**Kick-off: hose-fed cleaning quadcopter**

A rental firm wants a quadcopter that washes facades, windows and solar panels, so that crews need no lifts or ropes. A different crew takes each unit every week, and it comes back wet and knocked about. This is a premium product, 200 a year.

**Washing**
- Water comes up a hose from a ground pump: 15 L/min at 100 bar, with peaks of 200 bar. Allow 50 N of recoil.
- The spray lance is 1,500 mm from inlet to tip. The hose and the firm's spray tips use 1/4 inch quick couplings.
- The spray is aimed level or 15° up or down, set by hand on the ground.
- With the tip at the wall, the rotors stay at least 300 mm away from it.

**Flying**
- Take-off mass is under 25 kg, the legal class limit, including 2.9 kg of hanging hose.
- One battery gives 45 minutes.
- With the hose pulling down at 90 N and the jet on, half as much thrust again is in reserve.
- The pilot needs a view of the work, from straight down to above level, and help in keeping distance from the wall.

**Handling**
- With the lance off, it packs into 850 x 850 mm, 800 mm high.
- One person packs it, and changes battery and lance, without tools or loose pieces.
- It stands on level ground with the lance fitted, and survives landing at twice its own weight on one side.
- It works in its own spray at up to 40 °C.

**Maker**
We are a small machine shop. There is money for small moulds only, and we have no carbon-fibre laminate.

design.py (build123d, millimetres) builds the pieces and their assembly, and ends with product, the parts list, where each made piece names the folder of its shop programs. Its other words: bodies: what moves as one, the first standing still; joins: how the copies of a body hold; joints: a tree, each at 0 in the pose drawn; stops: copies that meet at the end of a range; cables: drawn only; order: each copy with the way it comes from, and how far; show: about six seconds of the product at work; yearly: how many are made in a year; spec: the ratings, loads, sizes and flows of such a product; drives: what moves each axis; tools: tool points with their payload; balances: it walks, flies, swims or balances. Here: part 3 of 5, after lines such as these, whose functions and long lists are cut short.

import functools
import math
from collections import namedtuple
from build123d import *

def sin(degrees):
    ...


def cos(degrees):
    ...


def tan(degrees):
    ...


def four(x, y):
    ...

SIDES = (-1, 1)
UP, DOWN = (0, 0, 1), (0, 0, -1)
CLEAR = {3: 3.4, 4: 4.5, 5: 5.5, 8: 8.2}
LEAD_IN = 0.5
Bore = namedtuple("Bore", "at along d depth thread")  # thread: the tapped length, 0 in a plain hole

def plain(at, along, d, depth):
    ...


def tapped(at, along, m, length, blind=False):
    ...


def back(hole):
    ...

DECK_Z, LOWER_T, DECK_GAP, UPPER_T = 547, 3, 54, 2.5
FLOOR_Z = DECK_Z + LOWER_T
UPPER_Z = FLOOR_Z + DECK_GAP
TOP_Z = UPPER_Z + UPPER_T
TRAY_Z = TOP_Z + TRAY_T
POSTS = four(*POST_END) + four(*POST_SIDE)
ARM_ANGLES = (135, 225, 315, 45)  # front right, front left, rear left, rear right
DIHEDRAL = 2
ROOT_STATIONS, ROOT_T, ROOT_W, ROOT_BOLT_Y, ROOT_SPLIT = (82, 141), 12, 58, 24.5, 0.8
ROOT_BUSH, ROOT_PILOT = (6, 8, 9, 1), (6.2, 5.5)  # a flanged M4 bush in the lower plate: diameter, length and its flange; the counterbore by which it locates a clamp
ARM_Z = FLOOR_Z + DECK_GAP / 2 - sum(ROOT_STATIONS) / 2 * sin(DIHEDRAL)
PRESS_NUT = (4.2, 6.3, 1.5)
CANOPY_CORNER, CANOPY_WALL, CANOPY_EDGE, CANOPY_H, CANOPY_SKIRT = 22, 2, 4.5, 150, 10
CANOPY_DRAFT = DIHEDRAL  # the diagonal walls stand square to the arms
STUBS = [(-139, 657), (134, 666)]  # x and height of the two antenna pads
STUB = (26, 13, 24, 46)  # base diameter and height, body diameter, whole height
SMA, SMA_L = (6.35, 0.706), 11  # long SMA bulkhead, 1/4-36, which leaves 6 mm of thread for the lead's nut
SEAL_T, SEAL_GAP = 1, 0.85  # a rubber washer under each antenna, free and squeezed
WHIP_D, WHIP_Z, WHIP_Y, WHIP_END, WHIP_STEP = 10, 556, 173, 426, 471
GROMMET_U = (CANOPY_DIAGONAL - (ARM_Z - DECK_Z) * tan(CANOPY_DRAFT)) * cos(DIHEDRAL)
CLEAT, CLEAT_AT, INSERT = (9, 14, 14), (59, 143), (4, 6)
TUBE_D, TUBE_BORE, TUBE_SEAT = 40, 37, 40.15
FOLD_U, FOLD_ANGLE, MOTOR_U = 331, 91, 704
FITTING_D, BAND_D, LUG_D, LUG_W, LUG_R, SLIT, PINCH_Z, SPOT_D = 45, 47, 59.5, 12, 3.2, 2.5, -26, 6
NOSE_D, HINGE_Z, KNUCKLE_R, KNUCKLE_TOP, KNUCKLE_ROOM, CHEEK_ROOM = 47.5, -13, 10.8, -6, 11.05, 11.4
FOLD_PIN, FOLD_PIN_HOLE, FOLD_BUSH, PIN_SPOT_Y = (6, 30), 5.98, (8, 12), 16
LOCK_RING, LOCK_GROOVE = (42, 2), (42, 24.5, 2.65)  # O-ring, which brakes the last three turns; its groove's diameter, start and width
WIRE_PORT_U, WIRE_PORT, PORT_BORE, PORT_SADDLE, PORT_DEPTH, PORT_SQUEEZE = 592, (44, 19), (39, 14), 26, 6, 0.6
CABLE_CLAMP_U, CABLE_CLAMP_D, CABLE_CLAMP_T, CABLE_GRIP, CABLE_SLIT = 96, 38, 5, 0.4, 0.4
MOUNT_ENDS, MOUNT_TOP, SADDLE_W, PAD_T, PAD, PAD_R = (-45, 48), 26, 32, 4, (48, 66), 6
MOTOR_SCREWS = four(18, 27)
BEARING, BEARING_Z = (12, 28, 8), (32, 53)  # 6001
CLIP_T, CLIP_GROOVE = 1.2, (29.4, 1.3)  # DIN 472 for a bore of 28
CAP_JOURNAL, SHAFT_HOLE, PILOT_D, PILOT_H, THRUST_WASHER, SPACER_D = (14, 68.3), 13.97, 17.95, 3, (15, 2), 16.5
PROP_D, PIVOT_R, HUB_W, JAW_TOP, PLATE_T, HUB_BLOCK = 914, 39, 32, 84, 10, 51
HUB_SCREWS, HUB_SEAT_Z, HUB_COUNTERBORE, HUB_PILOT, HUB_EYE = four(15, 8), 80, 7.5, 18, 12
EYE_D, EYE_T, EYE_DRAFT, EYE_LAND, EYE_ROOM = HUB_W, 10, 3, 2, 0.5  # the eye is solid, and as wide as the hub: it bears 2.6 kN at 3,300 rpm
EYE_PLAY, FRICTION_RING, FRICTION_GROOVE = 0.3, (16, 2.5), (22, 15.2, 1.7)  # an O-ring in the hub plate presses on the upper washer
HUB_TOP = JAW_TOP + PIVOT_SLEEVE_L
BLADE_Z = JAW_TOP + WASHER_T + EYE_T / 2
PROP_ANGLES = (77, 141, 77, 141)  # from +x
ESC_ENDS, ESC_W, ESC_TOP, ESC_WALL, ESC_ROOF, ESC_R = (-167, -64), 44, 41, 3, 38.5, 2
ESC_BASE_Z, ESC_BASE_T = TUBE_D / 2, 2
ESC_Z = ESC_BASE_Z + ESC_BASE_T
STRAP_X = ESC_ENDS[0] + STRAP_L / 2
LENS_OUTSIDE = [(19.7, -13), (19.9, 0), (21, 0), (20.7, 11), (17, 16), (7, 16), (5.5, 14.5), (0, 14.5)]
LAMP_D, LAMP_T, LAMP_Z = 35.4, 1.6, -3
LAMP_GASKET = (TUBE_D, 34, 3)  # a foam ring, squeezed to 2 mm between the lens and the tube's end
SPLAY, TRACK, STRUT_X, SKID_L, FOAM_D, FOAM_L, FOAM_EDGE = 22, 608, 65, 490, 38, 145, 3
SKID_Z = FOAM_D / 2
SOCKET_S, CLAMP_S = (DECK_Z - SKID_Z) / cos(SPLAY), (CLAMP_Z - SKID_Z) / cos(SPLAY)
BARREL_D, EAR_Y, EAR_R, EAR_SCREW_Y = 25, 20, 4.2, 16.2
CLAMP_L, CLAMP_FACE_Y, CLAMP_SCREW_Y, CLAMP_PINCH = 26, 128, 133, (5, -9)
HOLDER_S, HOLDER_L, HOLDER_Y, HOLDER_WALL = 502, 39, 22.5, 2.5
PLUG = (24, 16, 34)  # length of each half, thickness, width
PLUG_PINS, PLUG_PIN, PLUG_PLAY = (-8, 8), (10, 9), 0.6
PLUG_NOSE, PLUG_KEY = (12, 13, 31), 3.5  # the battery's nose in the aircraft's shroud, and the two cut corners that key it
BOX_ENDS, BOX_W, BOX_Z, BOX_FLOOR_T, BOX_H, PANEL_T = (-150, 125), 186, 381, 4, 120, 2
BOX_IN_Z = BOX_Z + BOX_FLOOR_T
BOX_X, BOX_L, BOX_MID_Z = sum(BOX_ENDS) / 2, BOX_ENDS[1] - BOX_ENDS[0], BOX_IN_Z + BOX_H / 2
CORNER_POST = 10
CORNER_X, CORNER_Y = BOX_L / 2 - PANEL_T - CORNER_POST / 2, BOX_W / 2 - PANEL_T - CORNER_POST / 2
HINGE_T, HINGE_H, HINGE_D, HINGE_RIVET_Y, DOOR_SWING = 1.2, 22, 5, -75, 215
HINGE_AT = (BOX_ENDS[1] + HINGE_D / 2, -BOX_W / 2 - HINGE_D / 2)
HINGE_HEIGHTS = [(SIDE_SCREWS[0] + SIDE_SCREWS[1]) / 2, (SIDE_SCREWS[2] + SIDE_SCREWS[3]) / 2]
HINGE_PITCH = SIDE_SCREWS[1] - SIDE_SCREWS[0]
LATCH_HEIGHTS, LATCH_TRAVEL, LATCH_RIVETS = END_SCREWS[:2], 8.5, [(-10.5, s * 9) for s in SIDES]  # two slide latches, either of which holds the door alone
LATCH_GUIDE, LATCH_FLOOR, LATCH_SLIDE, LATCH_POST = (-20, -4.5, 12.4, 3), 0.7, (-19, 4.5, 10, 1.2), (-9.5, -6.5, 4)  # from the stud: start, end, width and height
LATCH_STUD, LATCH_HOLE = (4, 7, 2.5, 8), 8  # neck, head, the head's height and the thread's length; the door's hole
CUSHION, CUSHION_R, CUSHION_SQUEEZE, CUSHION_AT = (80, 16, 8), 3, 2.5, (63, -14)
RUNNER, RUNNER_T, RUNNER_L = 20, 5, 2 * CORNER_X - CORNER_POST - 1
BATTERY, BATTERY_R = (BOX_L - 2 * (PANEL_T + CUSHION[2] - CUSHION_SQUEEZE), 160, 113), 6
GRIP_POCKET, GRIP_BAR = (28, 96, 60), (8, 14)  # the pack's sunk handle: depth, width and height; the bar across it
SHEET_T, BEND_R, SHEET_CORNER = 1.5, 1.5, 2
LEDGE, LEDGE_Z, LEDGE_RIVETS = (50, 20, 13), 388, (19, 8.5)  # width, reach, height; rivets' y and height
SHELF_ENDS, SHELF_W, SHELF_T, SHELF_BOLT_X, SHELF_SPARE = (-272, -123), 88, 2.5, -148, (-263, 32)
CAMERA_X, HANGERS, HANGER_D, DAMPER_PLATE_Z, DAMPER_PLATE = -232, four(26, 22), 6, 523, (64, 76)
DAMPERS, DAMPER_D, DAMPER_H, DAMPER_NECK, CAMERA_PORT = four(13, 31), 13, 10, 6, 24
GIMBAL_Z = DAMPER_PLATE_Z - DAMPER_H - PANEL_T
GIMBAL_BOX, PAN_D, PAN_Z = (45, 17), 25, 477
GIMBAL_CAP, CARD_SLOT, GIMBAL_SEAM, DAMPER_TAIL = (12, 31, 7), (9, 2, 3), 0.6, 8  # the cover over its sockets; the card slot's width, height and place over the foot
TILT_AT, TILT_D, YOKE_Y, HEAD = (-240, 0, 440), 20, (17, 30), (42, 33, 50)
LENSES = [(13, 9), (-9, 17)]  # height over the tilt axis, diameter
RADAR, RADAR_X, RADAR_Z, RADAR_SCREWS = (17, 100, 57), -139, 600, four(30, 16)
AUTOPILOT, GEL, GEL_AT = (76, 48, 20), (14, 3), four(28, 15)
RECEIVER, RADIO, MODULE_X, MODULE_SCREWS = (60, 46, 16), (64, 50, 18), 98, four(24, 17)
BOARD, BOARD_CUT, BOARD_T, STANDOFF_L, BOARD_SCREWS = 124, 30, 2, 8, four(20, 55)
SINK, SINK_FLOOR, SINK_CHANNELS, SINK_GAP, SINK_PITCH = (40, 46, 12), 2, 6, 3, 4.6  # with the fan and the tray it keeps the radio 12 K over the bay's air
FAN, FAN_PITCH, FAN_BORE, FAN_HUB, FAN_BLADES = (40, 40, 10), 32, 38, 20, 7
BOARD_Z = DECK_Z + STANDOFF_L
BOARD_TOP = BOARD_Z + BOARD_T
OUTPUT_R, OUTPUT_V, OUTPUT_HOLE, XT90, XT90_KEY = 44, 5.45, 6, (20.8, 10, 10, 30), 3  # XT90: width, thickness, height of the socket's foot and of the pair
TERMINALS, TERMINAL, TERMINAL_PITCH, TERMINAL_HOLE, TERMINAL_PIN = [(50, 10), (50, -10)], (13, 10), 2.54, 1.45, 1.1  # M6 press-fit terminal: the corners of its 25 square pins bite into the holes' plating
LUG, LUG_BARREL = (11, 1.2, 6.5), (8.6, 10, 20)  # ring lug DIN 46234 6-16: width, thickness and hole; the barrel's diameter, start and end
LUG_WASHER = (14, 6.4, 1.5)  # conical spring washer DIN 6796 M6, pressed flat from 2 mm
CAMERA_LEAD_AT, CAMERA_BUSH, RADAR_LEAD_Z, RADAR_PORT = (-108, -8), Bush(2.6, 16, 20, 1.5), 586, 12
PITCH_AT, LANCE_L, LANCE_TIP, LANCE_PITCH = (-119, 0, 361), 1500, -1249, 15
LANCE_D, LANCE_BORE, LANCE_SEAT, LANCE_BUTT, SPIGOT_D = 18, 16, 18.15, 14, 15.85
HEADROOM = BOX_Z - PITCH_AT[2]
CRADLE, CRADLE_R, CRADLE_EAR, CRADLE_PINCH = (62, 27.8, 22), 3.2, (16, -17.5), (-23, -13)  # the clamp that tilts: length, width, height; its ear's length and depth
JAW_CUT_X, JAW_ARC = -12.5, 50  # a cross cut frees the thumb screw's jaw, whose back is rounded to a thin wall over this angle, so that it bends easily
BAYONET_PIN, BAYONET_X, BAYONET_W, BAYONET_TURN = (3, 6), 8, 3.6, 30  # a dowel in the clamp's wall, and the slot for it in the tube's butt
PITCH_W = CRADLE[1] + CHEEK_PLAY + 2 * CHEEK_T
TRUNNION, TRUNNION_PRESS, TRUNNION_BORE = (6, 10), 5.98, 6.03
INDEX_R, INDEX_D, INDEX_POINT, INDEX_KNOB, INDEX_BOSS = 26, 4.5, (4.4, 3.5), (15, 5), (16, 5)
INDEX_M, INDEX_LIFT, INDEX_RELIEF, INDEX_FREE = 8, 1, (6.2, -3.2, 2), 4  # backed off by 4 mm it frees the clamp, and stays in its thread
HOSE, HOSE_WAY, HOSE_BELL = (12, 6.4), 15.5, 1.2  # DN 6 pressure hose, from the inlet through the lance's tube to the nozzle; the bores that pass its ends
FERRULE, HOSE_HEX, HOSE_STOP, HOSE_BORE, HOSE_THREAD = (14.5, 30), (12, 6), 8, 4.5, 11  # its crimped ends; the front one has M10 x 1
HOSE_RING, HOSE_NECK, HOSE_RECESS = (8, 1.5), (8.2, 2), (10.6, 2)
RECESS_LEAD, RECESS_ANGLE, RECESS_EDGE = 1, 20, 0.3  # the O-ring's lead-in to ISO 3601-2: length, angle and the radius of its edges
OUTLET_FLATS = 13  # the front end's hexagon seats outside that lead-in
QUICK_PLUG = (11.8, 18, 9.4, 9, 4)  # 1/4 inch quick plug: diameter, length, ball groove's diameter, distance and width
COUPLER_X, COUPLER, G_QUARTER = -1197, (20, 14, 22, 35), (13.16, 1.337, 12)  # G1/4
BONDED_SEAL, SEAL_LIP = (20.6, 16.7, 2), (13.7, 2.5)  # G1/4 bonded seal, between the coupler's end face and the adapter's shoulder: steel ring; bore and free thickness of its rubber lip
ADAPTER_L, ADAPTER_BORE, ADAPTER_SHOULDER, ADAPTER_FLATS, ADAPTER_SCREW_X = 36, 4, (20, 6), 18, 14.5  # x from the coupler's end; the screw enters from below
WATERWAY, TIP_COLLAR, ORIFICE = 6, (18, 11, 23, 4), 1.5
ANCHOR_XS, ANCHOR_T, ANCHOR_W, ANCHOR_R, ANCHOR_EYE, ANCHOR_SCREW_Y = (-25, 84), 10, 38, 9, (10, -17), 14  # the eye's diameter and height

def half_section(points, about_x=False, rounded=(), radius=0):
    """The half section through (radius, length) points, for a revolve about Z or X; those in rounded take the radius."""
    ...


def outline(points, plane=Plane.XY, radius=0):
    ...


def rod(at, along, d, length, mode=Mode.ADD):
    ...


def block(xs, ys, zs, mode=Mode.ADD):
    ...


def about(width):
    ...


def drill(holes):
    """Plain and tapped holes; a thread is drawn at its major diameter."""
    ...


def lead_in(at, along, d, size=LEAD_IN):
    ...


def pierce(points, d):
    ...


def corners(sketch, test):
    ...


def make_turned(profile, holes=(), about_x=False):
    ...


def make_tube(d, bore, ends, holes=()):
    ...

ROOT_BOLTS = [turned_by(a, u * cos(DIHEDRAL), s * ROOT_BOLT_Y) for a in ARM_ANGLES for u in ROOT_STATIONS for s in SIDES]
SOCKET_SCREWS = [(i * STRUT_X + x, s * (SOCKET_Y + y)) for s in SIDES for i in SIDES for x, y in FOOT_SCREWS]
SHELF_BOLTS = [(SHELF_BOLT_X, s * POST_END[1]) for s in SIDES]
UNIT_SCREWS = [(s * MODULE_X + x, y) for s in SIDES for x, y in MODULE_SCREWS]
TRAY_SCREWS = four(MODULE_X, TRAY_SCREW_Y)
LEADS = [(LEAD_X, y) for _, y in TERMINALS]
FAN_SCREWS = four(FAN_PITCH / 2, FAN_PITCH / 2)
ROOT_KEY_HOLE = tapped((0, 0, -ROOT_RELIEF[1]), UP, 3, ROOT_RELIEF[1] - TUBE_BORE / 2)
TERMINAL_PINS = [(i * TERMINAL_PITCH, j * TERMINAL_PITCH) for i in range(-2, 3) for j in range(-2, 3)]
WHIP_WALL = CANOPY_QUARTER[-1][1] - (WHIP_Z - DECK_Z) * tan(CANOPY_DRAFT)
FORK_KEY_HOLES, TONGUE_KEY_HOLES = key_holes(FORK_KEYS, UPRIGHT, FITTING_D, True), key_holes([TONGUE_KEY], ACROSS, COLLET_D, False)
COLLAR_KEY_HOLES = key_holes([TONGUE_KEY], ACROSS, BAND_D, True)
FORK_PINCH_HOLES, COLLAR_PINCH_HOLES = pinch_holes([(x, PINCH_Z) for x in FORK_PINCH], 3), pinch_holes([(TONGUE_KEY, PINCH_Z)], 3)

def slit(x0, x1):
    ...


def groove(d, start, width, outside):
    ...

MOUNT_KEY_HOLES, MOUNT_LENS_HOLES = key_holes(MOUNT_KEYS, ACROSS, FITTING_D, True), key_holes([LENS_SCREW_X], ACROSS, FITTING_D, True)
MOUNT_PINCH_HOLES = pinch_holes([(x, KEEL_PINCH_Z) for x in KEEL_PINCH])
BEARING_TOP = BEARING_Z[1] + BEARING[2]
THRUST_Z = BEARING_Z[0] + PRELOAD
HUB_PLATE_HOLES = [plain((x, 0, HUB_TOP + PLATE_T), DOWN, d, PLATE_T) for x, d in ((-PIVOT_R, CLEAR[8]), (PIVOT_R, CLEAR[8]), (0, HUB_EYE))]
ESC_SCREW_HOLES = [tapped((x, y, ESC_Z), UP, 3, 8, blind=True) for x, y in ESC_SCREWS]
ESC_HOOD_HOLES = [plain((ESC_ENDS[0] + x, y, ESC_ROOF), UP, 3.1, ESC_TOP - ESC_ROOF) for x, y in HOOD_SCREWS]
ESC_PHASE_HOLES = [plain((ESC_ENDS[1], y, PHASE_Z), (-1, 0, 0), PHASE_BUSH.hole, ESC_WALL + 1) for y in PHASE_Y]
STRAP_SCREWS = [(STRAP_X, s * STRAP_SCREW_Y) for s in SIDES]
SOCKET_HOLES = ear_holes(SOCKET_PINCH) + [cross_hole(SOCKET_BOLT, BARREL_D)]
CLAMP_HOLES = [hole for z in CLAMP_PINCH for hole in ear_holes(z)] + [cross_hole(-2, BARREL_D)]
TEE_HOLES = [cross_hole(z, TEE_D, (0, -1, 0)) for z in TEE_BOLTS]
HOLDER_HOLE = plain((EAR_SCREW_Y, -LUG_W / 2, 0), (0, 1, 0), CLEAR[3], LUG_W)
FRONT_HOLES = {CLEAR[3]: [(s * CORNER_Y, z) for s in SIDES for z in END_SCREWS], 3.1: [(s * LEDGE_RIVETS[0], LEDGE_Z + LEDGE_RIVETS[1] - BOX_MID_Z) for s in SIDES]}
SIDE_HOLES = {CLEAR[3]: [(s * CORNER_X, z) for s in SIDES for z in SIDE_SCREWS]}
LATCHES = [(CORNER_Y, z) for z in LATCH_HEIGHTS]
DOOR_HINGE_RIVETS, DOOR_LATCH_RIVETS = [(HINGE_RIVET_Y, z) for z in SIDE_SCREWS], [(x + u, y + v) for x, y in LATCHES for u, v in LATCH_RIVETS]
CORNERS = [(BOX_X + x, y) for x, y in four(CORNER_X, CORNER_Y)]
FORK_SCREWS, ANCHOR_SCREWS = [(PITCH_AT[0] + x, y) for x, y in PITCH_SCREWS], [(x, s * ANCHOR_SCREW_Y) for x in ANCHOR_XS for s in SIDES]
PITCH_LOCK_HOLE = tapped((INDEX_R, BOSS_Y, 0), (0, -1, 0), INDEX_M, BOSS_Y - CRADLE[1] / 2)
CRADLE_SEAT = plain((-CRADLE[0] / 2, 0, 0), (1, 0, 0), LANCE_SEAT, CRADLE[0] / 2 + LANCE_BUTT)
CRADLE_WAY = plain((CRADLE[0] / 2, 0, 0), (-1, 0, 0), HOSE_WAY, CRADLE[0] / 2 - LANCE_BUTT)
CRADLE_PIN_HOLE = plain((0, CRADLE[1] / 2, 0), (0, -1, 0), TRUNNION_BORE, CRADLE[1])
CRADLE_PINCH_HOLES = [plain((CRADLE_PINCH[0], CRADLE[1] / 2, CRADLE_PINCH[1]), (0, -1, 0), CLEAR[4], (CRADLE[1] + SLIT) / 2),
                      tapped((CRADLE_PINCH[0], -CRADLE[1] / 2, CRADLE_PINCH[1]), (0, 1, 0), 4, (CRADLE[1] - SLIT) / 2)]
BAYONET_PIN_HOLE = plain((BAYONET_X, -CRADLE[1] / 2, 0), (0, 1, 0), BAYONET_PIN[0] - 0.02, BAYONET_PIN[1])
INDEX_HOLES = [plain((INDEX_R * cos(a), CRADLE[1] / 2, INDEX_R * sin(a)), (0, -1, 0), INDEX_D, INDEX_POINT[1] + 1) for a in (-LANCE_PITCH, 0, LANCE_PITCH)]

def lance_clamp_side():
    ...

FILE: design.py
def jaw_waste():
    """What is milled off the back of the thumb screw's jaw."""
    side, r = CRADLE[1] / 2, CRADLE[2] / 2
    y, z = r * sin(JAW_ARC), r * cos(JAW_ARC)
    with BuildSketch(Plane.YZ.offset(JAW_CUT_X)) as waste:
        Polygon((0, 0), (y, z), (side, z - (side - y) * tan(JAW_ARC)), (side, r + 1), (0, r + 1), align=None)
        Circle(r, mode=Mode.SUBTRACT)
    return waste.sketch


def make_lance_clamp():
    """Tilts on two pins in the fork. The lance's tube stops on its shoulder; with the thumb screw slack, the lance turns off the bayonet's pin and pulls out forward with its hose."""
    with BuildPart() as clamp:
        extrude(lance_clamp_side(), CRADLE[1] / 2, both=True)
        drill([CRADLE_SEAT, CRADLE_WAY, CRADLE_PIN_HOLE, BAYONET_PIN_HOLE] + CRADLE_PINCH_HOLES + INDEX_HOLES)
        lead_in(*CRADLE_SEAT[:3])
        lead_in(*CRADLE_WAY[:3], HOSE_BELL)
        slit(*about(CRADLE[0]))
        block((JAW_CUT_X - SLIT / 2, JAW_CUT_X + SLIT / 2), (0, CRADLE[1]), about(CRADLE[0]), Mode.SUBTRACT)
        extrude(jaw_waste(), CRADLE[0] / 2, dir=(-1, 0, 0), mode=Mode.SUBTRACT)
    return clamp.part


INDEX_THREAD = PITCH_LOCK_HOLE.depth + INDEX_LIFT
INDEX_TIP = -INDEX_THREAD - INDEX_POINT[1]
INDEX_PROFILE = [(0, INDEX_TIP), (INDEX_POINT[0] / 2 - LEAD_IN, INDEX_TIP), (INDEX_POINT[0] / 2, INDEX_TIP + 1), (INDEX_POINT[0] / 2, -INDEX_THREAD), (INDEX_M / 2 - 0.8, -INDEX_THREAD), (INDEX_M / 2, 0.8 - INDEX_THREAD),
                 (INDEX_M / 2, 0), (INDEX_KNOB[0] / 2, 0), (INDEX_KNOB[0] / 2, INDEX_KNOB[1]), (0, INDEX_KNOB[1])]


def make_index_screw():
    """Its point enters one of the clamp's three holes, and its shoulder presses the clamp against the far cheek."""
    with BuildPart() as screw:
        revolve(half_section(INDEX_PROFILE))
        revolve(half_section(groove(*INDEX_RELIEF, INDEX_M + 1)), mode=Mode.SUBTRACT)
    return screw.part


ANCHOR_BORES = [plain((ANCHOR_T / 2, 0, z), (-1, 0, 0), d, ANCHOR_T) for d, z in ((HOSE_WAY, 0), ANCHOR_EYE)]
ANCHOR_HOLES = [tapped((0, s * ANCHOR_SCREW_Y, HEADROOM), DOWN, 4, 8.5, blind=True) for s in SIDES]


def make_hose_anchor():
    """Guides the lance's hose, which slides in it as it grows under pressure; the ground hose's sling clips into the front one's eye, under the centre of mass."""
    half = [(ANCHOR_W / 2, HEADROOM), (ANCHOR_W / 2, 0), (ANCHOR_R, ANCHOR_EYE[1] - ANCHOR_R)]
    with BuildPart() as anchor:
        with BuildSketch(Plane.YZ) as face:
            Polygon(*half[::-1], *[(-y, z) for y, z in half], align=None)
            fillet(corners(face, lambda y, z: z < 1), ANCHOR_R)
        extrude(amount=ANCHOR_T / 2, both=True)
        drill(ANCHOR_BORES + ANCHOR_HOLES)
        for hole in ANCHOR_BORES:
            for s in SIDES:
                lead_in((s * ANCHOR_T / 2, *hole.at[1:]), (-s, 0, 0), hole.d)
    return anchor.part


SHOULDER_X = (BONDED_SEAL[2], BONDED_SEAL[2] + ADAPTER_SHOULDER[1])
ADAPTER_TIP = SHOULDER_X[0] - G_QUARTER[2]
ADAPTER_STUD = [(G_QUARTER[0] / 2 - 1, ADAPTER_TIP), (G_QUARTER[0] / 2, ADAPTER_TIP + 1), (G_QUARTER[0] / 2, SHOULDER_X[0]), (ADAPTER_SHOULDER[0] / 2, SHOULDER_X[0])]
ADAPTER_SPIGOT = [(ADAPTER_SHOULDER[0] / 2, SHOULDER_X[1]), (SPIGOT_D / 2, SHOULDER_X[1]), (SPIGOT_D / 2, ADAPTER_L - LEAD_IN), (SPIGOT_D / 2 - LEAD_IN, ADAPTER_L)]
ADAPTER_RELIEF = (11.2, SHOULDER_X[0] - 2.5, 2.5)
ADAPTER_RECESS = [(HOSE_RECESS[0] / 2 + RECESS_LEAD * tan(RECESS_ANGLE), ADAPTER_L), (HOSE_RECESS[0] / 2, ADAPTER_L - RECESS_LEAD), (HOSE_RECESS[0] / 2, ADAPTER_L - HOSE_RECESS[1])]
ADAPTER_WAYS = [tapped((ADAPTER_L, 0, 0), (-1, 0, 0), 10, HOSE_THREAD + 1.5, blind=True), plain((ADAPTER_L, 0, 0), (-1, 0, 0), ADAPTER_BORE, ADAPTER_L - ADAPTER_TIP)]
ADAPTER_SCREW_HOLE = Bore((ADAPTER_SCREW_X, 0, -SPIGOT_D / 2), UP, 3, 4.5, 3.7)
LANCE_ENDS, INLET_X = (COUPLER_X + SHOULDER_X[1], LANCE_BUTT), LANCE_TIP + LANCE_L
LANCE_SCREW_HOLE = plain((COUPLER_X + ADAPTER_SCREW_X, 0, -LANCE_D / 2), UP, 3.1, 2)
BAYONET_PLANE = Plane.XZ.rotated((-BAYONET_TURN / 2, 0, 0))


def make_nozzle_adapter():
    """Hose and coupler are tightened against its flats, outside the tube. Its shoulder stops on the tube's end, and one screw keeps it there, so it comes out with the hose."""
    with BuildPart() as adapter:
        profile = [(0, ADAPTER_TIP), *ADAPTER_STUD, *ADAPTER_SPIGOT, *ADAPTER_RECESS, (0, ADAPTER_RECESS[-1][1])]
        revolve(half_section(profile, True, ADAPTER_RECESS[:2], RECESS_EDGE), Axis.X)
        revolve(half_section(groove(*ADAPTER_RELIEF, SPIGOT_D), True), Axis.X, mode=Mode.SUBTRACT)
        block((ADAPTER_TIP, ADAPTER_L), about(ADAPTER_FLATS), about(2 * ADAPTER_FLATS), Mode.INTERSECT)
        drill(ADAPTER_WAYS + [ADAPTER_SCREW_HOLE])
    return adapter.part


def bayonet_slot():
    """In from the butt, then round the tube."""
    side = (LANCE_D + LANCE_BORE) / 4 * sin(BAYONET_TURN / 2)
    with BuildSketch() as slot:
        SlotCenterPoint((LANCE_BUTT, side), (BAYONET_X, side), BAYONET_W)
        SlotCenterPoint((BAYONET_X, 0), (BAYONET_X, side), BAYONET_W)
    return slot.sketch


def make_lance_tube():
    with BuildPart() as tube:
        add(make_tube(LANCE_D, LANCE_BORE, LANCE_ENDS, [LANCE_SCREW_HOLE]))
        extrude(BAYONET_PLANE * bayonet_slot(), LANCE_D, dir=BAYONET_PLANE.z_dir, mode=Mode.SUBTRACT)
    return tube.part


# ================================================================ bought parts
HEADS = {"ISO4762": {3: (5.5, 3, 2.5), 4: (7, 4, 3), 8: (13, 8, 6)}, "ISO7380": {3: (5.7, 1.65, 2), 4: (7.6, 2.2, 2.5), 5: (9.5, 2.75, 3), 6: (10.5, 3.3, 4)}}  # diameter, height, key


@functools.cache
def make_screw(standard, m, length):
    d, h, key = HEADS[standard][m]
    crown = [(d / 2, 0.9 * h), (0.45 * d, h)] if standard == "ISO4762" else [(d / 2, 0.15 * h), (0.45 * d, 0.45 * h), (0.26 * d, h)]
    with BuildPart() as screw:
        revolve(half_section([(0, -length), (m / 2, -length), (m / 2, 0), (d / 2, 0), *crown, (0, h)]))
        with BuildSketch(Plane.XY.offset(h)):
            RegularPolygon(key / 2, 6, major_radius=False)
        extrude(amount=-0.55 * h, mode=Mode.SUBTRACT)
    return screw.part


def make_tapping_screw():
    return make_turned([(0, -9.5), (0.3, -9.5), (1.45, -7.2), (1.45, 0), (2.75, 0), (2.75, 1.4), (1.8, 2.4), (0, 2.4)])


def make_ring(outside, bore, start, end):
    return make_turned(groove(bore, start, end - start, outside))


def make_nut(flats, bore, height, collar=0):
    with BuildPart() as nut:
        with BuildSketch():
            RegularPolygon(flats / 2, 6, major_radius=False)
        extrude(amount=height)
        if collar:
            rod((0, 0, height), UP, flats - 0.3, collar)
        rod((0, 0, 0), UP, bore, height + collar, Mode.SUBTRACT)
    return nut.part


def make_press_nut():
    hole, body, height = PRESS_NUT
    return make_turned([(1.5, -0.9), (hole / 2, -0.9), (hole / 2, 0), (body / 2, 0), (body / 2, height), (1.5, height)])


def make_root_bush():
    d, length, flange, t = ROOT_BUSH
    return make_turned([(2, -t), (flange / 2, -t), (flange / 2, 0), (d / 2, 0), (d / 2, length - LEAD_IN), (d / 2 - LEAD_IN, length), (2, length)])


def make_rivet(grip):
    return make_turned([(0, -grip - 1.8), (1.6, -grip - 1.4), (2.6, -grip), (1.5, -grip), (1.5, 0), (2.6, 0), (1.6, 1.4), (0, 1.8)])


def make_o_ring(bore, cord):
    with BuildPart() as ring:
        Torus((bore + cord) / 2, cord / 2)
    return ring.part


def make_cable_grommet(bush, wall):
    """z out of the wall."""
    bore, hole, rim, t = bush
    return make_turned([(bore / 2, t), (rim / 2, t), (rim / 2, 0), (hole / 2, 0), (hole / 2, -wall), (rim / 2, -wall), (hole / 2, -wall - t), (bore / 2, -wall - t)])


def keyed(width, thick, key, plane):
    """A plug's section, with the corners of one end cut off."""
    half = [(width / 2, thick / 2), (key - width / 2, thick / 2), (-width / 2, thick / 2 - key)]
    with BuildSketch(plane) as section:
        Polygon(*half, *[(x, -y) for x, y in reversed(half)], align=None)
        fillet(corners(section, lambda x, y: x > 0), key)
    return section.sketch


def make_arm_connector(socket):
    """XT90, standing on the board: the socket with its solder pins, or the plug, whose shroud goes over its nose."""
    (width, thick, foot, height), key = XT90, XT90_KEY
    shell, nose = keyed(width, thick, key, Plane.XY.offset(foot)), keyed(width - 2, thick - 2, key - 0.6, Plane.XY.offset(foot))
    with BuildPart() as connector:
        extrude(shell, foot if socket else height - foot, dir=DOWN if socket else UP)
        extrude(nose, foot, dir=UP, mode=Mode.ADD if socket else Mode.SUBTRACT)
        for s in SIDES if socket else ():
            rod((s * OUTPUT_V, 0, 0), DOWN, OUTPUT_HOLE - 0.2, BOARD_T + 1)
    return connector.part


TERMINAL_THREAD = tapped((0, 0, TERMINAL[1]), DOWN, 6, TERMINAL[1] - 1)


def make_lead_terminal():
    with BuildPart() as terminal:
        block(about(TERMINAL[0]), about(TERMINAL[0]), (0, TERMINAL[1]))
        with Locations(*TERMINAL_PINS):
            Box(TERMINAL_PIN, TERMINAL_PIN, BOARD_T + 1.5, align=(Align.CENTER, Align.CENTER, Align.MAX))
        drill([TERMINAL_THREAD])
    return terminal.part


def make_ring_lug():
    (width, t, hole), (d, start, end) = LUG, LUG_BARREL
    with BuildPart() as lug:
        with BuildSketch():
            Circle(width / 2)
            Rectangle(end, d / 2, align=(Align.MIN, Align.CENTER))
            Circle(hole / 2, mode=Mode.SUBTRACT)
        extrude(amount=t)
        rod((start, 0, d / 2), (1, 0, 0), d, end - start)
    return lug.part


def make_circlip():
    with BuildPart() as clip:
        add(make_ring(CLIP_GROOVE[0], 24.6, 0, CLIP_T))
        block((0, BEARING[1]), about(7), (0, CLIP_T), Mode.SUBTRACT)
    return clip.part


def make_unit(size, holes=(), radius=3):
    """A boxed electronic unit, standing on z = 0."""
    with BuildPart() as unit:
        with BuildSketch():
            RectangleRounded(*size[:2], radius)
        extrude(amount=size[2])
        chamfer(unit.edges().group_by(Axis.Z)[-1], 1)
        drill(holes)
    return unit.part


UNIT_HOLES = [tapped((x, y, 0), UP, 3, 8) for x, y in MODULE_SCREWS]
RADAR_HOLES = [tapped((z, y, 0), UP, 3, 8) for y, z in RADAR_SCREWS]


def make_fan():
    with BuildPart() as fan:
        with BuildSketch():
            RectangleRounded(*FAN[:2], 3)
            pierce([(0, 0)], FAN_BORE)
            pierce(FAN_SCREWS, CLEAR[3])
        extrude(amount=FAN[2])
        for struts in ((FAN[0], 2), (2, FAN[1])):
            Box(*struts, 1, align=(Align.CENTER, Align.CENTER, Align.MIN))
        rod((0, 0, 0), UP, FAN_HUB, FAN[2] - 1)
        with Locations((0, 0, FAN[2] / 2)):
            with PolarLocations((FAN_HUB + FAN_BORE) / 4 - 1.5, FAN_BLADES):
                Box((FAN_BORE - FAN_HUB) / 2, 8, 1, rotation=(35, 0, 0))
    return fan.part

def make_battery():
    rear, middle = BATTERY[0] / 2, BATTERY[2] / 2
    with BuildPart() as battery:
        Box(*BATTERY, align=(Align.CENTER, Align.CENTER, Align.MIN))
        fillet(battery.edges(), BATTERY_R)
        with BuildSketch(Plane.YZ.offset(rear)):
            with Locations((0, middle)):
                RectangleRounded(*GRIP_POCKET[1:], BATTERY_R)
        extrude(amount=-GRIP_POCKET[0], mode=Mode.SUBTRACT)
        with BuildSketch(Plane.XZ):
            with Locations((rear - GRIP_BAR[0] / 2, middle)):
                RectangleRounded(*GRIP_BAR, 3)
        extrude(amount=GRIP_POCKET[1] / 2, both=True)
    return battery.part


def make_plug_half(way):
    """way 1: the aircraft's half, with pins deep in its shroud; -1: the battery's, whose live sockets lie inside its keyed nose."""
    (length, thick, width), (depth, nose_thick, nose_width) = PLUG, PLUG_NOSE
    nose = keyed(nose_width, nose_thick, PLUG_KEY, Plane((0, 0, 0), x_dir=UP, z_dir=(1, 0, 0)))
    with BuildPart() as half:
        with BuildSketch(Plane.YZ):
            RectangleRounded(thick, width, 3)
        extrude(amount=way * length)
        extrude(nose, depth, dir=(1, 0, 0), mode=Mode.SUBTRACT if way > 0 else Mode.ADD)
        for z in PLUG_PINS:
            rod((depth, 0, z), (-1, 0, 0), *PLUG_PIN, Mode.ADD if way > 0 else Mode.SUBTRACT)
    return half.part


def make_stub_antenna():
    base_d, base_h, d, h = STUB
    return make_turned([(0, -SMA_L), (SMA[0] / 2, -SMA_L), (SMA[0] / 2, 0), (base_d / 2, 0), (base_d / 2, base_h), (d / 2, base_h), (d / 2, h - 1), (d / 2 - 1, h), (0, h)])


def make_whip_antenna():
    """z out of the canopy's wall, y down."""
    reach, plumb = (WHIP_Y - WHIP_WALL) / cos(CANOPY_DRAFT) - SEAL_GAP, (0, cos(CANOPY_DRAFT), -sin(CANOPY_DRAFT))
    step, end = WHIP_Z - WHIP_STEP, WHIP_Z - WHIP_END
    with BuildPart() as whip:
        rod((0, 0, 0), DOWN, SMA[0], SMA_L)
        rod((0, 0, 0), UP, WHIP_D, reach)
        with Locations(Plane((0, 0, reach), z_dir=plumb)):
            add(make_turned([(0, -6), (5, -6), (6, -5), (6, 20), (4.5, step), (3.2, step), (3.2, end - 1), (2.2, end), (0, end)]))
    return whip.part


def make_hinge_leaf(moving):
    """About the hinge's axis: the fixed leaf lies on the side panel and carries the pin, the moving one on the door."""
    r, third = HINGE_D / 2, HINGE_H / 3
    face, heights = (r - HINGE_T, r), [s * HINGE_PITCH / 2 for s in SIDES]
    with BuildPart() as leaf:
        if moving:
            rivet = HINGE_RIVET_Y - HINGE_AT[1]
            block([-v for v in face], (r + 0.2, rivet + 5), about(HINGE_H))
            block([-v for v in face], (0, r + 0.2), about(third))
            rod((0, 0, -third / 2), UP, HINGE_D, third)
            drill([plain((0, 0, -third), UP, 2.6, HINGE_H)] + [plain((0, rivet, z), (-1, 0, 0), 3.1, r) for z in heights])
        else:
            screw = BOX_X + CORNER_X - HINGE_AT[0]
            block((screw - 5, -r - 0.2), face, about(HINGE_H))
            for s in SIDES:
                block((-r - 0.2, 0), face, (s * (third / 2 + 0.1), s * HINGE_H / 2))
                rod((0, 0, s * HINGE_H / 2), (0, 0, -s), HINGE_D, third - 0.1)
            rod((0, 0, -third), UP, 2.5, 2 * third)
            drill([plain((screw, 0, z), (0, 1, 0), CLEAR[3], r) for z in heights])
    return leaf.part


LATCH_TOP = LATCH_FLOOR + 0.1 + LATCH_SLIDE[3]


def make_latch_guide():
    """About its stud, z = 0 on the door's outer face."""
    (start, end, width, height), (x, y) = LATCH_GUIDE, LATCH_RIVETS[1]
    with BuildPart() as guide:
        with BuildSketch():
            with Locations((x, 0)):
                SlotCenterToCenter(2 * y, 8, rotation=90)
            pierce(LATCH_RIVETS, 3.1)
        extrude(amount=LATCH_FLOOR)
        block((start, end), about(width), (0, height))
        block((start, end), about(LATCH_SLIDE[2] + 0.2), (LATCH_FLOOR, LATCH_TOP + 0.1), Mode.SUBTRACT)
        block((LATCH_POST[0] - LATCH_TRAVEL, LATCH_POST[1]), about(LATCH_POST[2] + 0.2), (LATCH_TOP, height), Mode.SUBTRACT)
    return guide.part


def make_latch_slide():
    """Its fork goes under the stud's head; a sprung detent in the guide holds it at both ends of its travel."""
    (start, end, width, t), roof, neck = LATCH_SLIDE, LATCH_GUIDE[3] + 0.1, LATCH_STUD[0] + 0.1
    with BuildPart() as slide:
        with BuildSketch(Plane.XY.offset(LATCH_TOP)):
            with Locations(((start + end) / 2, 0)):
                RectangleRounded(end - start, width, 1.5)
            with Locations((end / 2, 0)):
                SlotCenterToCenter(end, neck, mode=Mode.SUBTRACT)
        extrude(amount=-t)
        block(LATCH_POST[:2], about(LATCH_POST[2]), (LATCH_TOP, roof))
        with BuildSketch(Plane.XY.offset(roof)):
            with Locations((LATCH_POST[0], 0)):
                RectangleRounded(8, width, 2)
        extrude(amount=5)
    return slide.part


def make_latch_stud():
    """z = 0 under its head; its shoulder seats on the corner post."""
    neck, head, height, length = LATCH_STUD
    foot = -LATCH_TOP - PANEL_T
    return make_turned([(0, foot - length), (1.5, foot - length), (1.5, foot), (neck / 2, foot), (neck / 2, 0), (head / 2, 0), (head / 2, 1), (neck / 2, height), (0, height)])


def make_thumb_screw():
    """DIN 464 M4 x 25."""
    return make_turned([(0, -25), (2, -25), (2, 0), (4, 0), (4, 6), (8, 6), (8, 9.5), (0, 9.5)])


def make_hose_end(nipple, flats=HOSE_HEX[0]):
    """A crimped fitting: its nipple lies toward -x, its hexagon and ferrule toward +x."""
    length, (d, crimp) = HOSE_HEX[1], FERRULE
    with BuildPart() as end:
        revolve(half_section([(0, 0), *nipple, (0, nipple[-1][1])], True), Axis.X)
        with BuildSketch(Plane.YZ):
            RegularPolygon(flats / 2, 6, major_radius=False)
        extrude(amount=length)
        rod((length, 0, 0), (1, 0, 0), d, crimp)
        add(make_tube(*HOSE, (HOSE_STOP, length + crimp)), mode=Mode.SUBTRACT)
        drill([plain((length + crimp, 0, 0), (-1, 0, 0), HOSE_BORE, length + crimp - nipple[-1][1])])
    return end.part


def make_hose_outlet():
    neck, width = HOSE_NECK
    return make_hose_end([(neck / 2, 0), (neck / 2, -width), (5, -width), (5, -HOSE_THREAD)], OUTLET_FLATS)


def make_hose_inlet():
    d, length, waist, distance, width = QUICK_PLUG
    near, far = distance + width - length, distance - length
    return make_hose_end([(d / 2, 0), (d / 2, near), (waist / 2, near), (waist / 2, far), (d / 2, far), (d / 2, 1 - length), (d / 2 - 1, -length)])


def make_lance_hose():
    """The hose's run inside lance and clamp, which tilts with them."""
    return make_tube(*HOSE, (COUPLER_X + ADAPTER_L + HOSE_STOP, CRADLE[0] / 2))


def make_feed_hose():
    """The same hose behind the clamp, where it bends."""
    return make_tube(*HOSE, (CRADLE[0] / 2, INLET_X - QUICK_PLUG[1] - HOSE_STOP))


def make_damper():
    """z = 0 midway between the two plates; it is pulled into the upper one by its tail."""
    h, r, neck = DAMPER_H / 2, DAMPER_D / 2, DAMPER_NECK / 2
    upper = [(r, 1.5), (r - 2, h), (neck, h), (neck, h + PANEL_T), (neck + 1, h + PANEL_T), (neck, h + PANEL_T + 2), (1.5, h + PANEL_T + 2)]
    tail = [(1.5, h + PANEL_T + DAMPER_TAIL), (1, h + PANEL_T + DAMPER_TAIL), (1, -h - PANEL_T - 2)]
    return make_turned(upper + tail + [(x, -z) for x, z in reversed(upper)])


PAN_TOP = GIMBAL_Z - GIMBAL_BOX[1]


def make_gimbal_base():
    with BuildPart() as base:
        with BuildSketch(Plane.XY.offset(GIMBAL_Z)):
            RectangleRounded(GIMBAL_BOX[0], DAMPER_PLATE[1] - 2, 6)
            pierce(DAMPERS, DAMPER_NECK)
        extrude(amount=PANEL_T)
        with BuildSketch(Plane.XY.offset(GIMBAL_Z)):
            RectangleRounded(GIMBAL_BOX[0], GIMBAL_BOX[0], 4)
        extrude(amount=-GIMBAL_BOX[1])
        front = -GIMBAL_BOX[0] / 2
        block((front, front + GIMBAL_CAP[0]), about(GIMBAL_CAP[1]), (GIMBAL_Z + PANEL_T, GIMBAL_Z + PANEL_T + GIMBAL_CAP[2]))
        block((front, front + 2), about(CARD_SLOT[0]), (PAN_TOP + CARD_SLOT[2], PAN_TOP + CARD_SLOT[2] + CARD_SLOT[1]), Mode.SUBTRACT)
        rod((0, 0, PAN_TOP), DOWN, PAN_D, 7)
        rod((0, 0, PAN_TOP - 7), DOWN, 8, 6)
    return base.part


def make_gimbal_yoke():
    x, z, (inner, outer) = TILT_AT[0] - CAMERA_X, TILT_AT[2], YOKE_Y
    rear = x + HEAD[0] / 2 + 13
    with BuildPart() as yoke:
        rod((0, 0, PAN_Z), UP, PAN_D, PAN_TOP - 7.1 - PAN_Z)
        extrude(outline([(0, PAN_Z), (rear + 2, PAN_Z), (rear + 8, PAN_Z - 8), (rear + 8, z), (rear + 15, z), (rear + 15, PAN_Z - 4), (rear + 6, PAN_Z + 7), (0, PAN_Z + 7)], Plane.XZ), 7, both=True)
        rod((rear, 0, z), (1, 0, 0), PAN_D, 16)
        with BuildSketch(Plane.XY.offset(z)):
            with Locations(((x + rear + 6) / 2, 0)):
                RectangleRounded(rear + 6 - x, 2 * outer - 4, 8)
            with Locations((rear, 0)):
                RectangleRounded(2 * rear, 2 * inner + 10, 3, align=(Align.MAX, Align.CENTER), mode=Mode.SUBTRACT)
        extrude(amount=6, both=True)
        for s in SIDES:
            rod((x, s * inner, z), (0, s, 0), TILT_D, outer - inner)
            rod((x, s * inner, z), (0, s, 0), 8.1, 6, Mode.SUBTRACT)
            with Locations(Plane((x, s * inner, z), z_dir=(0, s, 0))):
                add(make_ring(TILT_D, TILT_D - 2 * GIMBAL_SEAM, 4, 4 + GIMBAL_SEAM), mode=Mode.SUBTRACT)
        rod((0, 0, PAN_TOP - 7), DOWN, 8.1, 6.1, Mode.SUBTRACT)
    return yoke.part


LENS_SEATS = [plain((-HEAD[0] / 2, 0, z), (1, 0, 0), d, 1.5) for z, d in LENSES]


def make_camera_lens(hole):
    return make_turned([(0, -hole.depth), (hole.d / 2, -hole.depth), (hole.d / 2, -0.5), (0, -0.5)])


def make_camera_head():
    with BuildPart() as head:
        with BuildSketch(Plane.YZ):
            RectangleRounded(*HEAD[1:], 12)
        extrude(amount=HEAD[0] / 2, both=True)
        fillet(head.edges().filter_by(lambda e: abs(e.center().X) > 1), 4)
        rod((0, -YOKE_Y[0] - 5.9, 0), (0, 1, 0), 8, 2 * YOKE_Y[0] + 11.8)
        drill(LENS_SEATS)
    return head.part


TIP_START = -COUPLER[3] + QUICK_PLUG[1]


def make_coupler():
    """1/4 inch ball-lock socket with a G1/4 thread; x from its rear face."""
    hexagon, hexagon_l, sleeve_d, length = COUPLER
    with BuildPart() as coupler:
        with BuildSketch(Plane.YZ):
            RegularPolygon(hexagon / 2 - 0.5, 6, major_radius=False)
        extrude(amount=3 - hexagon_l)
        rod((0, 0, 0), (-1, 0, 0), LANCE_D, length)
        rod((-hexagon_l, 0, 0), (-1, 0, 0), sleeve_d - 1.5, length - hexagon_l - 1)
        for x in (-hexagon_l, 6 - length):
            rod((x, 0, 0), (-1, 0, 0), sleeve_d, 5)
        drill([plain((0, 0, 0), (-1, 0, 0), G_QUARTER[0], G_QUARTER[2]), plain((0, 0, 0), (-1, 0, 0), WATERWAY, length), plain((-length, 0, 0), (1, 0, 0), QUICK_PLUG[0], QUICK_PLUG[1])])
    return coupler.part


def make_tip():
    end = LANCE_TIP - COUPLER_X
    return make_turned([(WATERWAY / 2, TIP_START), (QUICK_PLUG[0] / 2, TIP_START), (QUICK_PLUG[0] / 2, end + 5), (5, end + 5), (5, end), (ORIFICE / 2, end), (ORIFICE / 2, end + 2), (WATERWAY / 2, end + 6)], about_x=True)


def make_tip_collar():
    d, length, flats, flange = TIP_COLLAR
    end = LANCE_TIP - COUPLER_X
    with BuildPart() as collar:
        with BuildSketch(Plane.YZ.offset(end)):
            RegularPolygon(flats / 2, 6, major_radius=False)
        extrude(amount=flange)
        rod((end, 0, 0), (1, 0, 0), d, flange + length)
        drill([plain((end, 0, 0), (1, 0, 0), 10, 5), plain((end + 5, 0, 0), (1, 0, 0), QUICK_PLUG[0], length)])
    return collar.part


# ================================================================ where everything stands
def on(frames, *places):
    return [frame * place for frame in frames for place in places]


def seat(at, out):
    """A place whose z points out of the face at that point."""
    return Location(Plane(at, z_dir=out))


def heads(holes, lift=0):
    return [seat(Vector(h.at) - Vector(h.along) * lift, back(h)) for h in holes]


def tails(holes):
    return [seat(Vector(h.at) + Vector(h.along) * h.depth, h.along) for h in holes]


def spots(points, z, out=UP):
    return [seat((x, y, z), out) for x, y in points]


def facing(at, right, out):
    return Location(Plane(at, x_dir=right, z_dir=out))


HERE, OVER = Location(), Rot(0, 180, 0)
ARMS = [Rot(0, 0, a) * Pos(0, 0, ARM_Z) * Rot(0, -DIHEDRAL, 0) for a in ARM_ANGLES]
FOLDS, PODS = on(ARMS, Pos(FOLD_U, 0, 0)), on(ARMS, Pos(MOTOR_U, 0, 0))
ROTORS = [pod * Rot(0, 0, prop - arm) for pod, prop, arm in zip(PODS, PROP_ANGLES, ARM_ANGLES)]
PIVOTS = [Rot(0, 0, a) * Pos(PIVOT_R, 0, BLADE_Z) for a in (0, 180)]
HOODS = on(PODS, Pos(ESC_ENDS[0], 0, ESC_TOP))
LAMPS = on(PODS, facing((MOUNT_ENDS[1], 0, 0), (0, 1, 0), (1, 0, 0)))
PORTS = on(ARMS, facing((GROMMET_U, 0, 0), (0, 1, 0), (1, 0, 0)))
OUTPUTS = [Rot(0, 0, a) * Pos(OUTPUT_R, 0, BOARD_TOP) * Rot(0, 0, -90) for a in ARM_ANGLES]
EYES = on(ROTORS, *PIVOTS)
LEGS = [Pos(i * STRUT_X, s * TRACK / 2, SKID_Z) * Rot(0, 0, 90 - 90 * s) * Rot(SPLAY, 0, 0) for s in SIDES for i in SIDES]
SOCKETS, CLAMPS = on(LEGS, Pos(0, 0, SOCKET_S)), on(LEGS, Pos(0, 0, CLAMP_S))
SKIDS = [Pos(0, s * TRACK / 2, SKID_Z) for s in SIDES]
HOLDER = LEGS[-1] * Pos(0, 0, HOLDER_S)
PLUG_FACE = HOLDER * Pos(PLUG[0] / 2, HOLDER_Y, 0) * Rot(0, 0, 180)
FRONT = facing((BOX_ENDS[0] + PANEL_T, 0, BOX_MID_Z), (0, -1, 0), (-1, 0, 0))
DOOR = facing((BOX_ENDS[1] - PANEL_T, 0, BOX_MID_Z), (0, 1, 0), (1, 0, 0))
LEFT, RIGHT = (facing((BOX_X, s * (BOX_W / 2 - PANEL_T), BOX_MID_Z), (-s, 0, 0), (0, s, 0)) for s in SIDES)
HINGES = [Pos(*HINGE_AT, BOX_MID_Z + z) for z in HINGE_HEIGHTS]
LANCE, CAMERA = Pos(*PITCH_AT), Pos(CAMERA_X, 0, 0)
LATCH_AT = on([DOOR], *[Pos(x, y, PANEL_T) for x, y in LATCHES])
NOZZLE = LANCE * Pos(COUPLER_X, 0, 0)
OUTLET, INLET = NOZZLE * Pos(ADAPTER_L, 0, 0), LANCE * Pos(INLET_X - QUICK_PLUG[1], 0, 0) * Rot(0, 0, 180)
WHIPS = [Rot(0, 0, 90 - 90 * s) * facing((0, WHIP_WALL, WHIP_Z), (1, 0, 0), (0, cos(CANOPY_DRAFT), sin(CANOPY_DRAFT))) for s in SIDES]
SINK_Z = TRAY_Z + RADIO[2]
FAN_Z = SINK_Z + SINK[2]
RADAR_AT = facing((RADAR_X, 0, RADAR_Z), UP, (-1, 0, 0))
CROSS_BOLTS = on(SOCKETS, *heads(SOCKET_HOLES[-1:])) + on(CLAMPS, *heads(CLAMP_HOLES[-1:]))
CROSS_BOLTS = [bolt * Pos(0, 0, -BARREL_D) * OVER if k % 4 < 2 else bolt for k, bolt in enumerate(CROSS_BOLTS)]  # all heads face forward
SIDE_SCREW_AT = SIDE_HOLES[CLEAR[3]]

PLACES = {
    # centre frame
    "Lower plate": [Pos(0, 0, DECK_Z)],
    "Upper plate": [Pos(0, 0, UPPER_Z)],
    "Spacer post": spots(POSTS, FLOOR_Z),
    "Post screw": spots(POSTS[2:], DECK_Z, DOWN),
    "Shelf screw": spots(POSTS[:2], DECK_Z - SHELF_T, DOWN),
    "Upper screw": spots(POSTS, TOP_Z),
    "Low clamp": on(ARMS, Pos(ROOT_STATIONS[0], 0, 0), Pos(ROOT_STATIONS[1], 0, 0) * OVER),
    "Tall clamp": on(ARMS, Pos(ROOT_STATIONS[1], 0, 0), Pos(ROOT_STATIONS[0], 0, 0) * OVER),
    "Root bolt": spots(ROOT_BOLTS, TOP_Z),
    "Root nut": spots(ROOT_BOLTS, DECK_Z),
    "Root key screw": on(ARMS, Pos(ROOT_STATIONS[0], 0, 0) * heads([ROOT_KEY_HOLE])[0]),
    # electronics
    "Power board": [Pos(0, 0, BOARD_Z)],
    "Board insulator": [Pos(0, 0, FLOOR_Z)],
    "Board standoff": spots(BOARD_SCREWS, DECK_Z),
    "Board screw": spots(BOARD_SCREWS, BOARD_TOP),
    "Arm socket": OUTPUTS,
    "Arm plug": OUTPUTS,
    "Lead terminal": [Pos(x, y, BOARD_TOP) for x, y in TERMINALS],
    "Ring lug": [Pos(x, y, BOARD_TOP + TERMINAL[1]) for x, y in TERMINALS],
    "Lug washer": spots(TERMINALS, BOARD_TOP + TERMINAL[1] + LUG[1]),
    "Lug screw": spots(TERMINALS, BOARD_TOP + TERMINAL[1] + LUG[1] + LUG_WASHER[2]),
    "Lead grommet": spots(LEADS, DECK_Z, DOWN),
    "Camera grommet": spots([CAMERA_LEAD_AT], DECK_Z, DOWN),
    "Avionics tray": [Pos(0, 0, TOP_Z)],
    "Tray screw": spots(TRAY_SCREWS, TRAY_Z),
    "Tray nut": spots(TRAY_SCREWS, UPPER_Z, DOWN),
    "Gel pad": spots(GEL_AT, TRAY_Z),
    "Flight controller": [Pos(0, 0, TRAY_Z + GEL[1])],
    "RTK receiver": [Pos(MODULE_X, 0, TRAY_Z)],
    "Radio": [Pos(-MODULE_X, 0, TRAY_Z)],
    "Heat sink": [Pos(-MODULE_X, 0, SINK_Z)],
    "Fan": [Pos(-MODULE_X, 0, FAN_Z)],
    "Fan screw": on([Pos(-MODULE_X, 0, 0)], *spots(FAN_SCREWS, FAN_Z + FAN[2])),
    "Unit screw": spots(UNIT_SCREWS, TOP_Z, DOWN),
    "Radar": [RADAR_AT],
    "Radar bracket": [Pos(RADAR_X, 0, FLOOR_Z)],
    "Radar screw": on([RADAR_AT], *heads(RADAR_HOLES, SHEET_T)),
    "Shelf bolt": spots(SHELF_BOLTS, DECK_Z - SHELF_T, DOWN),
    "Shelf nut": spots(SHELF_BOLTS, FLOOR_Z + SHEET_T),
    # canopy
    "Canopy": [HERE],
    "Canopy gasket": [Pos(0, 0, DECK_Z)],
    "Canopy cleat": [Pos(x, y, FLOOR_Z) * Rot(0, 0, 0 if y > 0 else 180) for x, y in four(*CLEAT_AT)],
    "Cleat insert": spots(four(*CLEAT_AT), FLOOR_Z, DOWN),
    "Canopy screw": spots(four(*CLEAT_AT), DECK_Z, DOWN),
    "Arm grommet": PORTS,
    "Port sill": on(PORTS, Pos(0, 0, -CANOPY_WALL)),
    "Stub washer": [Pos(x, 0, z) for x, z in STUBS],
    "Whip washer": WHIPS,
    "Stub antenna": [Pos(x, 0, z + SEAL_GAP) for x, z in STUBS],
    "Whip antenna": on(WHIPS, Pos(0, 0, SEAL_GAP)),
    "Antenna nut": [seat((x, 0, z - CANOPY_WALL), DOWN) for x, z in STUBS] + on(WHIPS, Pos(0, 0, -CANOPY_WALL) * OVER),
    # arms
    "Inner tube": ARMS,
    "Drain sleeve": ARMS,
    "Outer tube": ARMS,
    "Cable clamp": on(ARMS, facing((CABLE_CLAMP_U, 0, 0), (0, 1, 0), (1, 0, 0))),
    "Fold fork": FOLDS,
    "Fold tongue": FOLDS,
    "Lock sleeve": FOLDS,
    "Sleeve ring": on(FOLDS, seat((LOCK_GROOVE[1] + LOCK_GROOVE[2] / 2, 0, 0), (1, 0, 0))),
    "Fold pin": on(FOLDS, seat((0, FOLD_PIN[1] / 2, HINGE_Z), (0, -1, 0))),
    "Fold bush": on(FOLDS, seat((0, FOLD_BUSH[1] / 2, HINGE_Z), (0, -1, 0))),
    "Fork pinch screw": on(FOLDS, *heads([h for h in FORK_PINCH_HOLES if h.d == CLEAR[3]])),
    "Fork key screw": on(FOLDS, *heads(FORK_KEY_HOLES)),
    "Tongue collar": FOLDS,
    "Tongue pinch screw": on(FOLDS, *heads([h for h in COLLAR_PINCH_HOLES if h.d == CLEAR[3]])),
    "Tongue key screw": on(FOLDS, *heads(COLLAR_KEY_HOLES)),
    "Motor mount": PODS,
    "Mount pinch screw": on(PODS, *heads([h for h in MOUNT_PINCH_HOLES if h.d == CLEAR[3]])),
    "Mount key screw": on(PODS, *heads(MOUNT_KEY_HOLES)),
    "Lamp lens": LAMPS,
    "Lamp gasket": on(LAMPS, Pos(0, 0, LENS_OUTSIDE[0][1] - LAMP_GASKET[2])),
    "Lamp board": on(LAMPS, Pos(0, 0, LAMP_Z - LAMP_T)),
    "Lens screw": on(PODS, *heads(MOUNT_LENS_HOLES)),
    # speed controllers
    "Controller case": PODS,
    "Controller gasket": on(PODS, Pos(0, 0, ESC_Z)),
    "Speed controller": PODS,
    "Phase grommet": on(PODS, *heads(ESC_PHASE_HOLES)),
    "Port grommet": on(ARMS, Pos(WIRE_PORT_U, 0, TUBE_D / 2 + PORT_SQUEEZE)),
    "Controller base": on(PODS, Pos(0, 0, ESC_BASE_Z)),
    "Controller screw": on(PODS, *heads(ESC_SCREW_HOLES, ESC_BASE_T)),
    "Controller hood": HOODS,
    "Hood screw": on(PODS, *heads(ESC_HOOD_HOLES)),
    "Controller strap": on(PODS, Pos(STRAP_X, 0, 0)),
    "Strap screw": on(PODS, *spots(STRAP_SCREWS, ESC_Z)),
    # motors
    "Motor base": PODS,
    "Inner motor screw": on(PODS, *spots(MOTOR_SCREWS[:2], ESC_BASE_Z, DOWN)),
    "Outer motor screw": on(PODS, *spots(MOTOR_SCREWS[2:], MOUNT_TOP - PAD_T, DOWN)),
    "Stator": PODS,
    "Phase plug": PODS,
    "Bearing outer ring": on(PODS, *[Pos(0, 0, z) for z in BEARING_Z]),
    "Bearing inner ring": on(ROTORS, Pos(0, 0, THRUST_Z), Pos(0, 0, BEARING_Z[1])),
    "Bearing spacer": PODS,
    "Circlip": on(PODS, Pos(0, 0, BEARING_TOP)),
    "Rotor cap": ROTORS,
    "Flux ring": ROTORS,
    "Magnet ring": ROTORS,
    "Motor shaft": ROTORS,
    "Inner spacer": ROTORS,
    "Shaft spacer": ROTORS,
    "Thrust washer": ROTORS,
    "Thrust screw": on(ROTORS, *spots([(0, 0)], THRUST_Z - THRUST_WASHER[1], DOWN)),
    # propellers
    "Hub": ROTORS,
    "Hub screw": on(ROTORS, *spots(HUB_SCREWS, HUB_SEAT_Z)),
    "Hub plate": ROTORS,
    "Blade bolt": on(ROTORS, *heads(HUB_PLATE_HOLES[1::-1])),
    "Pivot sleeve": on(EYES, Pos(0, 0, JAW_TOP - BLADE_Z)),
    "Lower blade washer": on(EYES, Pos(0, 0, JAW_TOP - BLADE_Z)),
    "Upper blade washer": on(EYES, Pos(0, 0, EYE_T / 2)),
    "Friction ring": on(EYES, Pos(0, 0, HUB_TOP - BLADE_Z + (FRICTION_GROOVE[2] - EYE_PLAY) / 2)),
    "Blade bush": EYES,
    "Blade tang": EYES,
    "Blade CCW": on(ROTORS[0::2], *PIVOTS),
    "Blade CW": on(ROTORS[1::2], *PIVOTS),
    # landing gear
    "Leg socket": SOCKETS,
    "Socket screw": spots(SOCKET_SCREWS, FLOOR_Z),
    "Strut": on(LEGS, Rot(0, -90, 0)),
    "Tray clamp": CLAMPS,
    "Leg pinch screw": on(SOCKETS, *heads(SOCKET_HOLES[:1])) + on(CLAMPS, *heads(CLAMP_HOLES[:-1:2])),
    "Cross bolt": CROSS_BOLTS + on(LEGS, *heads(TEE_HOLES)),
    "Cross nut": on(CROSS_BOLTS, Pos(0, 0, -BARREL_D) * OVER) + on(LEGS, *tails(TEE_HOLES)),
    "Tee": LEGS,
    "Skid": SKIDS,
    "Skid sleeve": on(SKIDS, *[Pos(i * (SKID_L - FOAM_L) / 2, 0, 0) for i in SIDES]),
    "Plug holder": [HOLDER],
    "Holder screw": on([HOLDER], *heads([HOLDER_HOLE])),
    "Holder nut": on([HOLDER], *tails([HOLDER_HOLE])),
    "Power socket": [PLUG_FACE],
    "Battery plug": [PLUG_FACE],
    # battery box
    "Box floor": [Pos(0, 0, BOX_Z)],
    "Ear screw": spots(four(STRUT_X, CLAMP_SCREW_Y), BOX_Z, DOWN),
    "Corner post": [Pos(x, y, BOX_MID_Z) for x, y in CORNERS],
    "Floor screw": spots(CORNERS, BOX_Z, DOWN),
    "Box lid": [Pos(BOX_X, 0, BOX_IN_Z + BOX_H)],
    "Lid screw": spots(CORNERS, BOX_IN_Z + BOX_H + PANEL_T),
    "Front panel": [FRONT],
    "Side panel": [LEFT, RIGHT],
    "Panel screw": on([FRONT], *spots(FRONT_HOLES[CLEAR[3]], PANEL_T)) + on([LEFT], *spots(SIDE_SCREW_AT[:4], PANEL_T)) + on([RIGHT], *spots(SIDE_SCREW_AT, PANEL_T)),
    "Front ledge": [Pos(BOX_ENDS[0] - SHEET_T, 0, LEDGE_Z)],
    "Ledge rivet": on([FRONT], *spots(FRONT_HOLES[3.1], PANEL_T + SHEET_T)),
    "Door": [DOOR],
    "Fixed hinge leaf": HINGES,
    "Moving hinge leaf": HINGES,
    "Hinge screw": on([LEFT], *spots(SIDE_SCREW_AT[4:], PANEL_T + HINGE_T)),
    "Hinge rivet": on([DOOR], *spots(DOOR_HINGE_RIVETS, PANEL_T + HINGE_T)),
    "Latch guide": LATCH_AT,
    "Latch slide": LATCH_AT,
    "Latch stud": on(LATCH_AT, Pos(0, 0, LATCH_TOP)),
    "Latch rivet": on([DOOR], *spots(DOOR_LATCH_RIVETS, PANEL_T + LATCH_FLOOR)),
    "Runner": [Pos(BOX_X, 0, BOX_IN_Z) * Rot(0, 0, a) * Pos(0, CORNER_POST / 2 - CORNER_Y - RUNNER_T, 0) for a in (0, 180)],
    "Battery": [Pos(BOX_X, 0, BOX_IN_Z + RUNNER_T)],
    "Cushion": on([FRONT, DOOR], *[Pos(s * CUSHION_AT[0], CUSHION_AT[1], -CUSHION[2]) * Rot(0, 0, 90) for s in SIDES]),
    # camera
    "Shelf": [Pos(0, 0, DECK_Z - SHELF_T)],
    "Hanger": on([CAMERA], *spots(HANGERS, DAMPER_PLATE_Z + PANEL_T)),
    "Hanger bolt": on([CAMERA], *spots(HANGERS, DAMPER_PLATE_Z, DOWN)),
    "Hanger nut": on([CAMERA], *spots(HANGERS, DECK_Z)),
    "Damper plate": [CAMERA * Pos(0, 0, DAMPER_PLATE_Z)],
    "Damper": on([CAMERA], *spots(DAMPERS, DAMPER_PLATE_Z - DAMPER_H / 2)),
    "Gimbal base": [CAMERA],
    "Gimbal yoke": [CAMERA],
    "Camera head": [Pos(*TILT_AT)],
    "Wide lens": [Pos(*TILT_AT) * heads(LENS_SEATS)[0]],
    "Zoom lens": [Pos(*TILT_AT) * heads(LENS_SEATS)[1]],
    # lance
    "Pitch fork": [LANCE],

    "Pitch screw": spots(FORK_SCREWS, BOX_IN_Z),
    "Trunnion": on([LANCE], *[seat((0, s * (PITCH_W / 2 - TRUNNION[1]), 0), (0, s, 0)) for s in SIDES]),
    "Index screw": on([LANCE], *heads([PITCH_LOCK_HOLE], INDEX_LIFT)),
    "Index ring": on([LANCE], *heads([PITCH_LOCK_HOLE], INDEX_LIFT + INDEX_RELIEF[1] + INDEX_RELIEF[2] / 2)),
    "Lance clamp": [LANCE],
    "Bayonet pin": on([LANCE], seat(BAYONET_PIN_HOLE.at, BAYONET_PIN_HOLE.along)),
    "Clamp screw": on([LANCE], *heads(CRADLE_PINCH_HOLES[:1])),
    "Hose anchor": [Pos(x, 0, PITCH_AT[2]) for x in ANCHOR_XS],
    "Anchor screw": spots(ANCHOR_SCREWS, BOX_IN_Z),
    "Hose inlet": [INLET],
    "Feed hose": [LANCE],
    "Lance hose": [LANCE],
    "Hose outlet": [OUTLET],
    "Hose ring": [OUTLET * seat((-HOSE_NECK[1] / 2, 0, 0), (1, 0, 0))],
    "Lance tube": [LANCE],
    "Nozzle adapter": [NOZZLE],
    "Adapter screw": on([LANCE], *heads([LANCE_SCREW_HOLE])),
    "Seal ring": [NOZZLE * seat((0, 0, 0), (1, 0, 0))],
    "Seal lip": [NOZZLE * seat((BONDED_SEAL[2] / 2, 0, 0), (1, 0, 0))],
    "Coupler": [NOZZLE],
    "Tip": [NOZZLE],
    "Tip collar": [NOZZLE],
}
